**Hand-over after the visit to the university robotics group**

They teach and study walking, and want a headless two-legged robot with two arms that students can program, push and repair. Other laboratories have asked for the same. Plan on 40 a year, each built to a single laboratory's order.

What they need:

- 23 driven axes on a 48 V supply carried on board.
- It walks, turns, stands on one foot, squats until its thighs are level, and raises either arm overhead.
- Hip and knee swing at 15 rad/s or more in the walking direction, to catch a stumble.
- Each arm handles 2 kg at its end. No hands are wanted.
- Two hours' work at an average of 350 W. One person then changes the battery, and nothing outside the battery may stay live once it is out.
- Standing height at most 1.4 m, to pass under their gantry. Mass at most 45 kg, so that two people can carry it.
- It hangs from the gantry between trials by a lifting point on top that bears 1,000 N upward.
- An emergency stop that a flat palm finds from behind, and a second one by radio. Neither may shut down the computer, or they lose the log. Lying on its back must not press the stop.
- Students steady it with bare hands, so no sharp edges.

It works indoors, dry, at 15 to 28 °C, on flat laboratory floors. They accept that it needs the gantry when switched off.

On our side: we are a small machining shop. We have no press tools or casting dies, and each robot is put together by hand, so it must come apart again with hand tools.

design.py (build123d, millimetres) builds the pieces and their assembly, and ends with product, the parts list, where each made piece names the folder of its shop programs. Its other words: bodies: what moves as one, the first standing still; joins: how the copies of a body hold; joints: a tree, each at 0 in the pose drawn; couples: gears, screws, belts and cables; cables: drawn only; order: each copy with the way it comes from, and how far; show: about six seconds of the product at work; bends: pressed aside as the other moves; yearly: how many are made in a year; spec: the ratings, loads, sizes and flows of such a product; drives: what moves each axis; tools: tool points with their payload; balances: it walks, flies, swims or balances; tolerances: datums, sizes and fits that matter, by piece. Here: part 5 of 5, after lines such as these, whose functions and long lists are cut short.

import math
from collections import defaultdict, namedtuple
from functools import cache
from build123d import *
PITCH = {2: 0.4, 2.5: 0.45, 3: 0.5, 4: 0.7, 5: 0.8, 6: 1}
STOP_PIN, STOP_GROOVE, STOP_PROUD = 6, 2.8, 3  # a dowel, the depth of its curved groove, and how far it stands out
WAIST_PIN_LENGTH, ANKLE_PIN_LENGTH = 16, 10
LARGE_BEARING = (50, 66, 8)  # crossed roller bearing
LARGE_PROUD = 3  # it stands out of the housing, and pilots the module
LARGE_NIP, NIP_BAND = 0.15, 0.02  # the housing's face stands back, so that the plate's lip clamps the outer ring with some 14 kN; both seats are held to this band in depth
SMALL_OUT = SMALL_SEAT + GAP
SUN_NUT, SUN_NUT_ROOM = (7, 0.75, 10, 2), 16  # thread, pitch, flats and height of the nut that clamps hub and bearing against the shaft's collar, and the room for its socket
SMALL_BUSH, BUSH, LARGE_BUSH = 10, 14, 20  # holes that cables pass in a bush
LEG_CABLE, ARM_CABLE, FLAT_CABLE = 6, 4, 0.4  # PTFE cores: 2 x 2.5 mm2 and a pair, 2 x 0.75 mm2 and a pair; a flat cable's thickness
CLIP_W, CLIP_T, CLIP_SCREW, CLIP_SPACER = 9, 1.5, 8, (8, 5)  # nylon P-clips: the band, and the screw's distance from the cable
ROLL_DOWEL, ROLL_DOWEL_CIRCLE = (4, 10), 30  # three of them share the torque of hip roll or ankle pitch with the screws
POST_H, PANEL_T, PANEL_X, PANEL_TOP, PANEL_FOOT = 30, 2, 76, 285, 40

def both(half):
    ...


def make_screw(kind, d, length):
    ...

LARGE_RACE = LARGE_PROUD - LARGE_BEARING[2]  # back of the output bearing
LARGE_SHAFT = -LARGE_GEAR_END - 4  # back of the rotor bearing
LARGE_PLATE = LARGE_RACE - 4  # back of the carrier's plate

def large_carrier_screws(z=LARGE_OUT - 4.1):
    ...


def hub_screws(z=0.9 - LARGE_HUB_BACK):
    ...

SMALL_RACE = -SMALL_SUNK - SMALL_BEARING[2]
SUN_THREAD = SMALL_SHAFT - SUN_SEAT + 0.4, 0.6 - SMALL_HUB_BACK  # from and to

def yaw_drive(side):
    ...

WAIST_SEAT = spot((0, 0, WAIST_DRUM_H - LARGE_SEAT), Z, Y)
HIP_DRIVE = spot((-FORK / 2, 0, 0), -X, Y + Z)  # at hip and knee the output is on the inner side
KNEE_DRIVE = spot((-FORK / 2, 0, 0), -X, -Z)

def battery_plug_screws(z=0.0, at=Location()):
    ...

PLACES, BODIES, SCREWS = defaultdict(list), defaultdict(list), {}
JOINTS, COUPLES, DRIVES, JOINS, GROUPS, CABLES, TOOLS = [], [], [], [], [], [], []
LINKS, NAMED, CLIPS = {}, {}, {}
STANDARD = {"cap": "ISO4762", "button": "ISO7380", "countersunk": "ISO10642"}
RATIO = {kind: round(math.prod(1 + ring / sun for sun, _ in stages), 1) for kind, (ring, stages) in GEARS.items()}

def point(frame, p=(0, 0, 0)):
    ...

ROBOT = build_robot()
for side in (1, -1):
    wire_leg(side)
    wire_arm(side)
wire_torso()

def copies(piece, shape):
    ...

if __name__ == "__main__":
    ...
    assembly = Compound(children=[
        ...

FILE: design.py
        *copies("M4x12 button screw, thread lock", make_screw("button", 4, 12)),  # M4x12 button screw, thread lock
        *copies("M4x25 button screw, thread lock", make_screw("button", 4, 25)),  # M4x25 button screw, thread lock
        *copies("M5x25 button screw, thread lock", make_screw("button", 5, 25)),  # M5x25 button screw, thread lock
        *copies("M2x5 cap screw, thread lock", make_screw("cap", 2, 5)),  # M2x5 cap screw, thread lock
        *copies("M2x6 cap screw, thread lock", make_screw("cap", 2, 6)),  # M2x6 cap screw, thread lock
        *copies("M2x6 stainless cap screw, thread lock", make_screw("cap", 2, 6)),  # M2x6 stainless cap screw, thread lock
        *copies("M4x8 cap screw, thread lock", make_screw("cap", 4, 8)),  # M4x8 cap screw, thread lock
        *copies("M4x10 cap screw, thread lock", make_screw("cap", 4, 10)),  # M4x10 cap screw, thread lock
        *copies("M4x12 cap screw, thread lock", make_screw("cap", 4, 12)),  # M4x12 cap screw, thread lock
        *copies("M4x14 cap screw, thread lock", make_screw("cap", 4, 14)),  # M4x14 cap screw, thread lock
        *copies("M4x16 cap screw, thread lock", make_screw("cap", 4, 16)),  # M4x16 cap screw, thread lock
        *copies("M5x12 cap screw, thread lock", make_screw("cap", 5, 12)),  # M5x12 cap screw, thread lock
        *copies("M5x16 cap screw, thread lock", make_screw("cap", 5, 16)),  # M5x16 cap screw, thread lock
        *copies("M5x25 cap screw, thread lock", make_screw("cap", 5, 25)),  # M5x25 cap screw, thread lock
        *copies("M5x30 cap screw, thread lock", make_screw("cap", 5, 30)),  # M5x30 cap screw, thread lock
        *copies("M5x45 cap screw, thread lock", make_screw("cap", 5, 45)),  # M5x45 cap screw, thread lock
        *copies("M6x30 cap screw, thread lock", make_screw("cap", 6, 30)),  # M6x30 cap screw, thread lock
        *copies("M2.5x8 countersunk screw, thread lock", make_screw("countersunk", 2.5, 8)),  # M2.5x8 countersunk screw, thread lock
        *copies("M3x6 countersunk screw, thread lock", make_screw("countersunk", 3, 6)),  # M3x6 countersunk screw, thread lock
        *copies("M3x8 countersunk screw, thread lock", make_screw("countersunk", 3, 8)),  # M3x8 countersunk screw, thread lock
        *copies("M3x10 countersunk screw, thread lock", make_screw("countersunk", 3, 10)),  # M3x10 countersunk screw, thread lock
        *copies("M4x10 countersunk screw, thread lock", make_screw("countersunk", 4, 10)),  # M4x10 countersunk screw, thread lock
        *copies("M4x12 countersunk screw, thread lock", make_screw("countersunk", 4, 12)),  # M4x12 countersunk screw, thread lock
        *copies("M4x16 countersunk screw, thread lock", make_screw("countersunk", 4, 16)),  # M4x16 countersunk screw, thread lock
        *copies("M5x12 countersunk screw, thread lock", make_screw("countersunk", 5, 12)),  # M5x12 countersunk screw, thread lock
        *copies("M5x16 countersunk screw, thread lock", make_screw("countersunk", 5, 16)),  # M5x16 countersunk screw, thread lock
    ])

AL6061, AL7075 = "aluminium 6061-T6", "aluminium 7075-T6"
WHITE, BLACK = "white paint", "black paint"
ANODISED, BRIGHT = "black anodised", "aluminium"
MADE = [
    (AL7075, WHITE, ["Front column", "Left hip yoke", "Right hip yoke", "Yoke cheek", "Left hip block", "Right hip block", "Inner hip cheek", "Outer hip cheek", "Inner thigh plate", "Outer thigh plate", "Inner shank plate",
                     "Outer shank plate", "Front upright", "Rear upright", "Shoulder carrier", "Front shoulder cheek", "Rear shoulder cheek", "Front link plate", "Rear link plate", "Link base",
                     "Driven elbow cheek", "Idler elbow cheek"]),
    (AL6061, WHITE, ["Pelvis frame", "Pelvis skirt", "Column tie", "Waist ring", "Thigh brace", "Thigh tie", "Shank brace", "Foot plate", "Chest plate", "Back plate", "Top deck",
                     "Bottom deck", "Front rail", "Rear rail", "Corner boss", "Elbow base", "Wrist ring"]),
    (AL7075, ANODISED, ["Large housing", "Yaw housing", "Large lid", "Small housing", "Small lid", "Left ankle block", "Right ankle block", "Rear column", "Shoulder block", "Waist drum", "Twist plate"]),
    (AL6061, ANODISED, ["Yaw dome", "Elbow cradle", "Handle", "Handle foot", "Cross bar", "Neck bracket"]),
    (AL7075, BRIGHT, ["Large output flange", "Large rotor hub", "Small output flange", "Roll output flange", "Small rotor hub", "Roll rotor hub", "Roll lid", "Roll clamp disc"]),
    (AL6061, BRIGHT, ["Turntable", "Stub hub", "Magnet cup"]),
    ("aluminium 5052-H32", "dark grey paint", ["Board panel"]),
    ("PA12", WHITE, ["Pelvis hood", "Base cover", "Upper arm tube", "Forearm tube", "Cap ring"]),
    ("PA12", "black plastic", ["Black cap", "Knee guard", "Shoulder guard", "Flank cover", "Notched flank cover", "Arm liner", "Ankle cowl"]),
    ("PA12", "yellow paint", ["Stop guard"]),
    ("acetal (POM)", "white plastic", ["End stub", "Joint cap", "Shoulder cap", "Knee disc"]),
    ("acrylic", "#0a84dc plastic", ["Diamond insert"]),
    ("rubber NR", "black rubber", ["Sole"]),
    ("silicone", "white plastic", ["Skirt flap"]),
    ("foam", "black foam", ["Battery pad"]),
    ("FR4", "green", ["Driver board", "Large driver board", "Distribution board"]),
]


def bought(name, material, finish, grams, *threads):
    """A thread is (size, from, to), and negative sizes are male."""
    listed = [{"male": d < 0, "d": abs(d), "pitch": {**PITCH, SUN_NUT[0]: SUN_NUT[1]}.get(abs(d), 1), "from": list(a), "to": list(b)} for d, a, b in threads]
    return {"bought": name, "material": material, "finish": finish, "grams": grams, **({"threads": listed} if listed else {})}


def reducer(size, name, grams, carrier, sun=[(-SUN_NUT[0], *((0, 0, z) for z in SUN_THREAD))]):
    """Carrier and sun list their threads."""
    parts = zip((" ring gear", " planet carrier", " sun shaft"), grams, ((), carrier, sun))
    return {size + part: bought(name, "case-hardened steel", "steel", g, *t) for part, g, t in parts}


def tapped(places, d, depth):
    return [(d, point(place), point(place, (0, 0, -depth))) for place in places]


def motor(size, name, grams):
    return {size + " stator": bought(name, "laminated silicon steel, copper", "copper", grams[0]), size + " magnet ring": bought(name, "steel ring with neodymium magnets", "nickel", grams[1])}


def rings(piece, name, grams):
    return {piece + ring: bought(name, "bearing steel", "ground steel", g) for ring, g in zip((" outer ring", " inner ring"), grams)}


def blind_pair(half):
    return [(2.5, (x, 0, 0), (x, 0, 6)) for x in both(half)]


BOUGHT = {
    **reducer("Large", f"planetary reducer set 60 mm, two stages, five planets at the output, {RATIO['large']} to 1, 40 N m, 120 N m peak", (120, 187, 18),
              tapped([Pos(0, 0, LARGE_RACE)], 5, 6.5) + tapped(large_carrier_screws(LARGE_RACE), 4, LARGE_RACE - LARGE_PLATE), tapped(hub_screws(LARGE_SHAFT - 0.9), 2, 6)),
    **reducer("Small", f"planetary reducer set 50 mm, two stages, {RATIO['small']} to 1, 9 N m, 27 N m peak", (61, 56, 6.5), tapped([Pos(0, 0, SMALL_RACE)], 4, 6)),
    **reducer("Roll", f"planetary reducer set 50 mm, three stages, five planets and a hexagon at the output, {RATIO['roll']} to 1, 40 N m, 120 N m peak", (99, 153, 7), tapped([Pos(0, 0, SMALL_OUT + 1.3)], 5, 14)),
    **reducer("Ankle", f"planetary reducer set 50 mm, three narrow stages, five planets and a hexagon at the output, {RATIO['ankle']} to 1, 18 N m, 50 N m peak", (61, 101, 7), tapped([Pos(0, 0, SMALL_OUT + 1.3)], 5, 14)),
    **motor("Large", "frameless outrunner motor 92 x 17, 40 poles, NO20 laminations, 48 V, wound for 4000 rpm, 2.2 N m, 6.5 N m peak, with solder pins", (290, 125)),
    **motor("Small", "frameless torque motor 50 x 10, bore 26, 20 poles, NO20 laminations, 48 V, wound for 5200 rpm, 0.22 N m, 0.62 N m peak, with pin contacts", (88, 32)),
    **motor("Ankle", "frameless torque motor 50 x 10, bore 26, 20 poles, NO20 laminations, 48 V, wound for 10400 rpm, 0.22 N m, 0.62 N m peak, with pin contacts", (88, 32)),
    **motor("Roll", "frameless torque motor 50 x 18, bore 26, 20 poles, NO20 laminations, 48 V, wound for 8000 rpm, 0.4 N m, 1.18 N m peak, with pin contacts", (130, 52)),
    **rings("Large output bearing", "crossed roller bearing 50 x 66 x 8, sealed, 6.2 kN", (44, 40)),
    **rings("Small output bearing", "crossed roller bearing 25 x 41 x 8, one-piece rings, preloaded, 3.83 kN", (29, 21)),
    **rings("Rotor bearing", "double-row angular contact ball bearing 3800-2Z, 10 x 19 x 7", (5, 3)),
    **rings("Large rotor bearing", "double-row angular contact ball bearing 3803-2Z, 17 x 26 x 7", (7, 4)),
    **{f"{size} idler bearing {ring} ring": {"bought": f"BEARING {number}"} for size, number in (("Leg", 6805), ("Small", 6802), ("Roll", 6902)) for ring in ("outer", "inner")},
    "Rotor nut": bought("thin nut M7 x 0.75, 10 across flats, not magnetic", "brass", "brass", 0.8, (SUN_NUT[0], (0, 0, 0), (0, 0, SUN_NUT[3]))),
    "Rotor encoder magnet": bought("ring magnet 26 x 20 x 1.5, 5 pole pairs, for a 14-bit encoder", "bonded neodymium", "black plastic", 1.9),
    "Output encoder magnet": bought("disc magnet 4 x 1.5, diametric, for a 14-bit encoder", "neodymium", "nickel", 0.15),
    "Module socket": bought("twin board socket, keyed and latching, 2 x (48 V 15 A + CAN), for straight or angled plugs", "pa6", "black plastic", 3),
    **{size + " module socket": bought("twin board socket with through busbars, keyed and latching, 2 x (48 V 30 A, 60 A peak + CAN)" + form, "pa6", "black plastic", g) for size, form, g in (("Large", "", 6), ("Roll", ", on a neck", 7))},
    "Motor socket": bought("board socket for three motor pins 1.2, 48 V 10 A, 20 A peak", "pa6", "black plastic", 0.4),
    "Large thermal pad": bought("soft silicone thermal pad 40 x 6.5 x 2, 6 W/mK, self-adhesive", "silicone", "grey rubber", 1.5),
    "Thermal pad": bought("soft silicone thermal pad 26 x 4.8 x 2.5, 6 W/mK, self-adhesive", "silicone", "grey rubber", 0.9),
    "Eye plug": bought("ribbed nylon blanking plug 6, head 9", "pa6", "black plastic", 0.1),
    **{piece: bought(f"ribbed nylon cable bush, open, for a hole of {hole}", "pa6", "black plastic", hole / 50) for piece, hole in (("Small cable bush", SMALL_BUSH), ("Large cable bush", LARGE_BUSH))},
    **{piece: bought(f"ribbed nylon strain-relief bush, split, for a hole of {BUSH} and a cable of {d}", "pa6", "black plastic", 0.8) for piece, d in (("Leg cable grip", LEG_CABLE), ("Arm cable grip", ARM_CABLE))},
    **{piece: {"bought": f"ISO2338 {d}x{length}"} for piece, (d, length) in (("Waist stop pin", (STOP_PIN, WAIST_PIN_LENGTH)), ("Ankle stop pin", (STOP_PIN, ANKLE_PIN_LENGTH)), ("Hip dowel", ROLL_DOWEL), ("Ankle dowel", ROLL_DOWEL))},
    **{piece: {**bought(f"nylon P-clip for a cable of {d}, {CLIP_W} wide, M4", "pa6", "white plastic", g), "flexible": True} for piece, d, g in (("Leg cable clip", LEG_CABLE, 0.7), ("Arm cable clip", ARM_CABLE, 0.6))},
    "Ankle fuse": bought("in-line holder with cap and M4 tab, mini blade fuse 10 A 58 V, ground and CAN pair led through", "pa6", "black plastic", 7),
    "Clip spacer": bought("round spacer for M4, plain, 8 x 5", "aluminium", BRIGHT, 0.5),
    "Hip cheek dowel": bought("hardened dowel pin with pulling thread ISO 8735 6 x 16", "hardened steel", "ground steel", 2.9),
    "M3 insert": {"bought": "INSERT M3x4"},
    "Power plug": bought("XT30 panel plug, 2 poles, 30 A", "pa6", "#d8a818 plastic", 2),
    "Bus plug": bought("CAN bus panel plug, keyed, 2 poles", "pa6", "white plastic", 1),
    "Battery": bought("lithium-ion battery pack 48 V 15 Ah, 720 Wh, with BMS protection, thermistor, 60 A fuse, touch-proof socket and pull strap", "cells in a plastic case", "black plastic", 3400),
    "Battery plug": bought("blind-mate battery plug, keyed, anti-spark, 2 poles, 60 V 60 A", "pa6", "black plastic", 12, *tapped(battery_plug_screws(), 3, 8)),
    "Computer": bought("single-board computer 5 V 15 W with cooler and four-channel CAN adapter", "FR4", "green", 110),
    "Converter": bought("DC-DC converter 48 V to 5 V, 40 W, potted", "aluminium", ANODISED, 85, *blind_pair(12)),
    "Contactor": bought("DC contactor 60 V 60 A with pre-charge, coil 48 V 2 W", "pa6", "black plastic", 120, *blind_pair(12)),
    "Inertial sensor": bought("nine-axis inertial sensor, USB, 5 V", "aluminium", ANODISED, 12, *blind_pair(9)),
    "Radio stop receiver": bought("radio stop receiver 48 V 1 W, relay 60 V 2 A that opens when its hand-held sender is struck or falls silent", "pa6", "black plastic", 22, *blind_pair(12)),
    "Stop button": bought("latching mushroom stop switch, M16 bush, normally closed, 60 V 3 A", "pa6", "red plastic", 16, (-16, (0, 0, -0.5), (0, 0, -28))),
    "Main switch": bought("latching on-off switch, M16 bush, 60 V 5 A", "pa6", "black plastic", 9, (-16, (0, 0, -0.5), (0, 0, -20))),
    "Charge socket": bought("GX16 panel socket, 2 pins, 125 V, 7 A", "zinc", "nickel", 12, (-16, (0, 0, -0.5), (0, 0, -14))),
    "Panel nut": bought("panel nut M16 x 1", "brass", "nickel", 3, (16, (0, 0, 0), (0, 0, 3))),
    "Panel post": bought("hexagon standoff M2.5 x 30, female-female, 5 across flats", "brass", "brass", 4.5, (2.5, (0, 0, 0), (0, 0, 8)), (2.5, (0, 0, POST_H), (0, 0, POST_H - 8))),
    "Board post": bought("hexagon standoff M2.5 x 10, female-female, 5 across flats", "brass", "brass", 1.4, (2.5, (0, 0, 0), (0, 0, 10))),
    **{piece: {"bought": f"{STANDARD[kind]} M{d}x{length}", "finish": "stainless steel" if "stainless" in piece else "zinc steel" if kind == "countersunk" and d > 3 else "blackened steel"} for piece, (kind, d, length) in SCREWS.items()},
}


def each(**moves):
    """The same moves on both sides; a pair gives left and right."""
    return {f"{hand} {joint.replace('_', ' ')}": v[k] if isinstance(v, tuple) else v for joint, v in moves.items() for k, hand in enumerate(("left", "right"))}


def nip_depths(seated, held, *seats):
    """The depth of a large bearing's pocket. seated and held are points of its section: on the face that the piece seats by, and on the other."""
    def point(seat, r, z):
        return [round(v, 2) for v in (seat * Pos(0, r, z)).position]

    datums = [point(seats[0], *seated), point(seats[0], NIP_BORE, (seated[1] + held[1]) / 2)]
    return {"general": "ISO 2768-mK", "datums": datums, "features": [{"at": point(seat, *held), "place": NIP_BAND} for seat in seats]}


NIP_BORE = LARGE_BEARING[1] / 2
NIP_PLATES = {"Pelvis frame": [yaw_drive(1), yaw_drive(-1)], "Waist drum": [WAIST_SEAT], "Inner hip cheek": [HIP_DRIVE], "Inner shank plate": [KNEE_DRIVE]}
TOLERANCES = {
    **{piece: nip_depths((NIP_BORE - 1.5, LARGE_RACE), (NIP_BORE + 4, -LARGE_NIP), Location()) for piece in ("Large housing", "Yaw housing")},
    **{piece: nip_depths((NIP_BORE + 4, 0), (NIP_BORE - 1.5, LARGE_PROUD), *seats) for piece, seats in NIP_PLATES.items()},
}

product = {
    "name": "Headless research humanoid robot",
    "yearly": 40,
    "balances": True,
    "pieces": {**{name: {"folder": name.lower().replace(" ", "_"), "material": material, "finish": finish, **({"inside": BLACK} if name.endswith("tube") else {})} for material, finish, names in MADE for name in names}, **BOUGHT},
    "bodies": dict(BODIES),
    "joins": JOINS,
    "joints": JOINTS,
    "couples": COUPLES,
    "bends": [[f"Skirt flap-{k}", copy] for k, hand in enumerate(("left", "right"), 1) for copy in (f"{hand.capitalize()} hip block-1", NAMED[hand + " hip pitch"].cover, f"Outer hip cheek-{k}", f"Outer thigh plate-{k}")],
    "drives": DRIVES,
    "tools": TOOLS,
    "tolerances": TOLERANCES,
    # Rails. 48 V from the battery, 60 A fuse in the pack, by the blind-mate plug and the contactor, which first charges the capacitors: 30 A fuses to the legs, 15 A to the arms.
    # Under each knee the cable steps down to 0.75 mm2 and the sockets to 15 A, behind a 10 A fuse of their own; both ankle drives draw 2 A in walking and 11 A for a second.
    # Walking draws about 7 A; a leg's chain bears 30 A for good and 60 A for seconds (hip and knee at peak torque and 10 rad/s), and the drivers keep the sum under the pack's 60 A.
    # 48 V before the contactor, by a 2 A fuse and the main switch: the converter, the radio stop receiver and, through the stop button and that receiver's relay in series, the contactor's coil.
    # 5 V, 8 A, from the converter: the computer, which feeds the inertial sensor by USB. The charge socket reaches the battery by a blocking diode and a 5 A blade fuse, so its pins are dead.
    # Each limb cable has 48 V, ground and a CAN pair, and runs from socket to socket: leg: waist (right leg only), yaw, roll, pitch, knee, ankle pitch, ankle roll;
    # arm: pitch, roll, twist, elbow, forearm. The service plugs of a yaw dome reach its board by flat cables and a 3 A fuse.
    # A large stator is soldered to its own driver board (16 A, peak 47); the others plug into theirs as the lid closes (roll 5.6 and 18; ankle pitch 4 and 12; small 2 and 6). The board carries both encoders.
    # Each driver cuts its current back by a thermal model of the winding and, from 48 degrees C, by its thermistor. There are no brakes.
    # Each driver has at most 1000 uF, and a bleed resistor of 10 kOhm, 1 W, across it.
    "cables": CABLES,
    "order": GROUPS + ROBOT.steps,
    "show": [
        {"move": each(hip_pitch=35, knee=70, ankle_pitch=35, shoulder_pitch=70, elbow=40), "seconds": 1.2},
        {"move": {**each(hip_pitch=(55, 0), knee=(85, 0), ankle_pitch=(15, 0), shoulder_pitch=(-25, 40), elbow=(20, 60)), "waist": 15}, "seconds": 1.1},
        {"move": {**each(hip_pitch=(0, 55), knee=(0, 85), ankle_pitch=(0, 15), shoulder_pitch=(40, -25), elbow=(60, 20)), "waist": -15}, "seconds": 1.1},
        {"move": {**each(hip_yaw=(25, 0), hip_roll=(18, 0), hip_pitch=0, knee=0, ankle_pitch=0, ankle_roll=(-15, 0), shoulder_pitch=0, shoulder_roll=75, arm_twist=70, elbow=80, forearm_twist=80), "waist": 40}, "seconds": 1.4},
        {"move": {**each(hip_yaw=0, hip_roll=0, ankle_roll=0, shoulder_roll=0, arm_twist=0, elbow=0, forearm_twist=0), "waist": 0}, "seconds": 1.2},
    ],
    "spec": {"size": [None, None, 1250], "grams": 34000, "volts": 48, "watts": 350, "run_hours": 2, "loads": [{"on": "Handle-1", "newtons": 1000, "way": [0, 0, 1]}]},
}
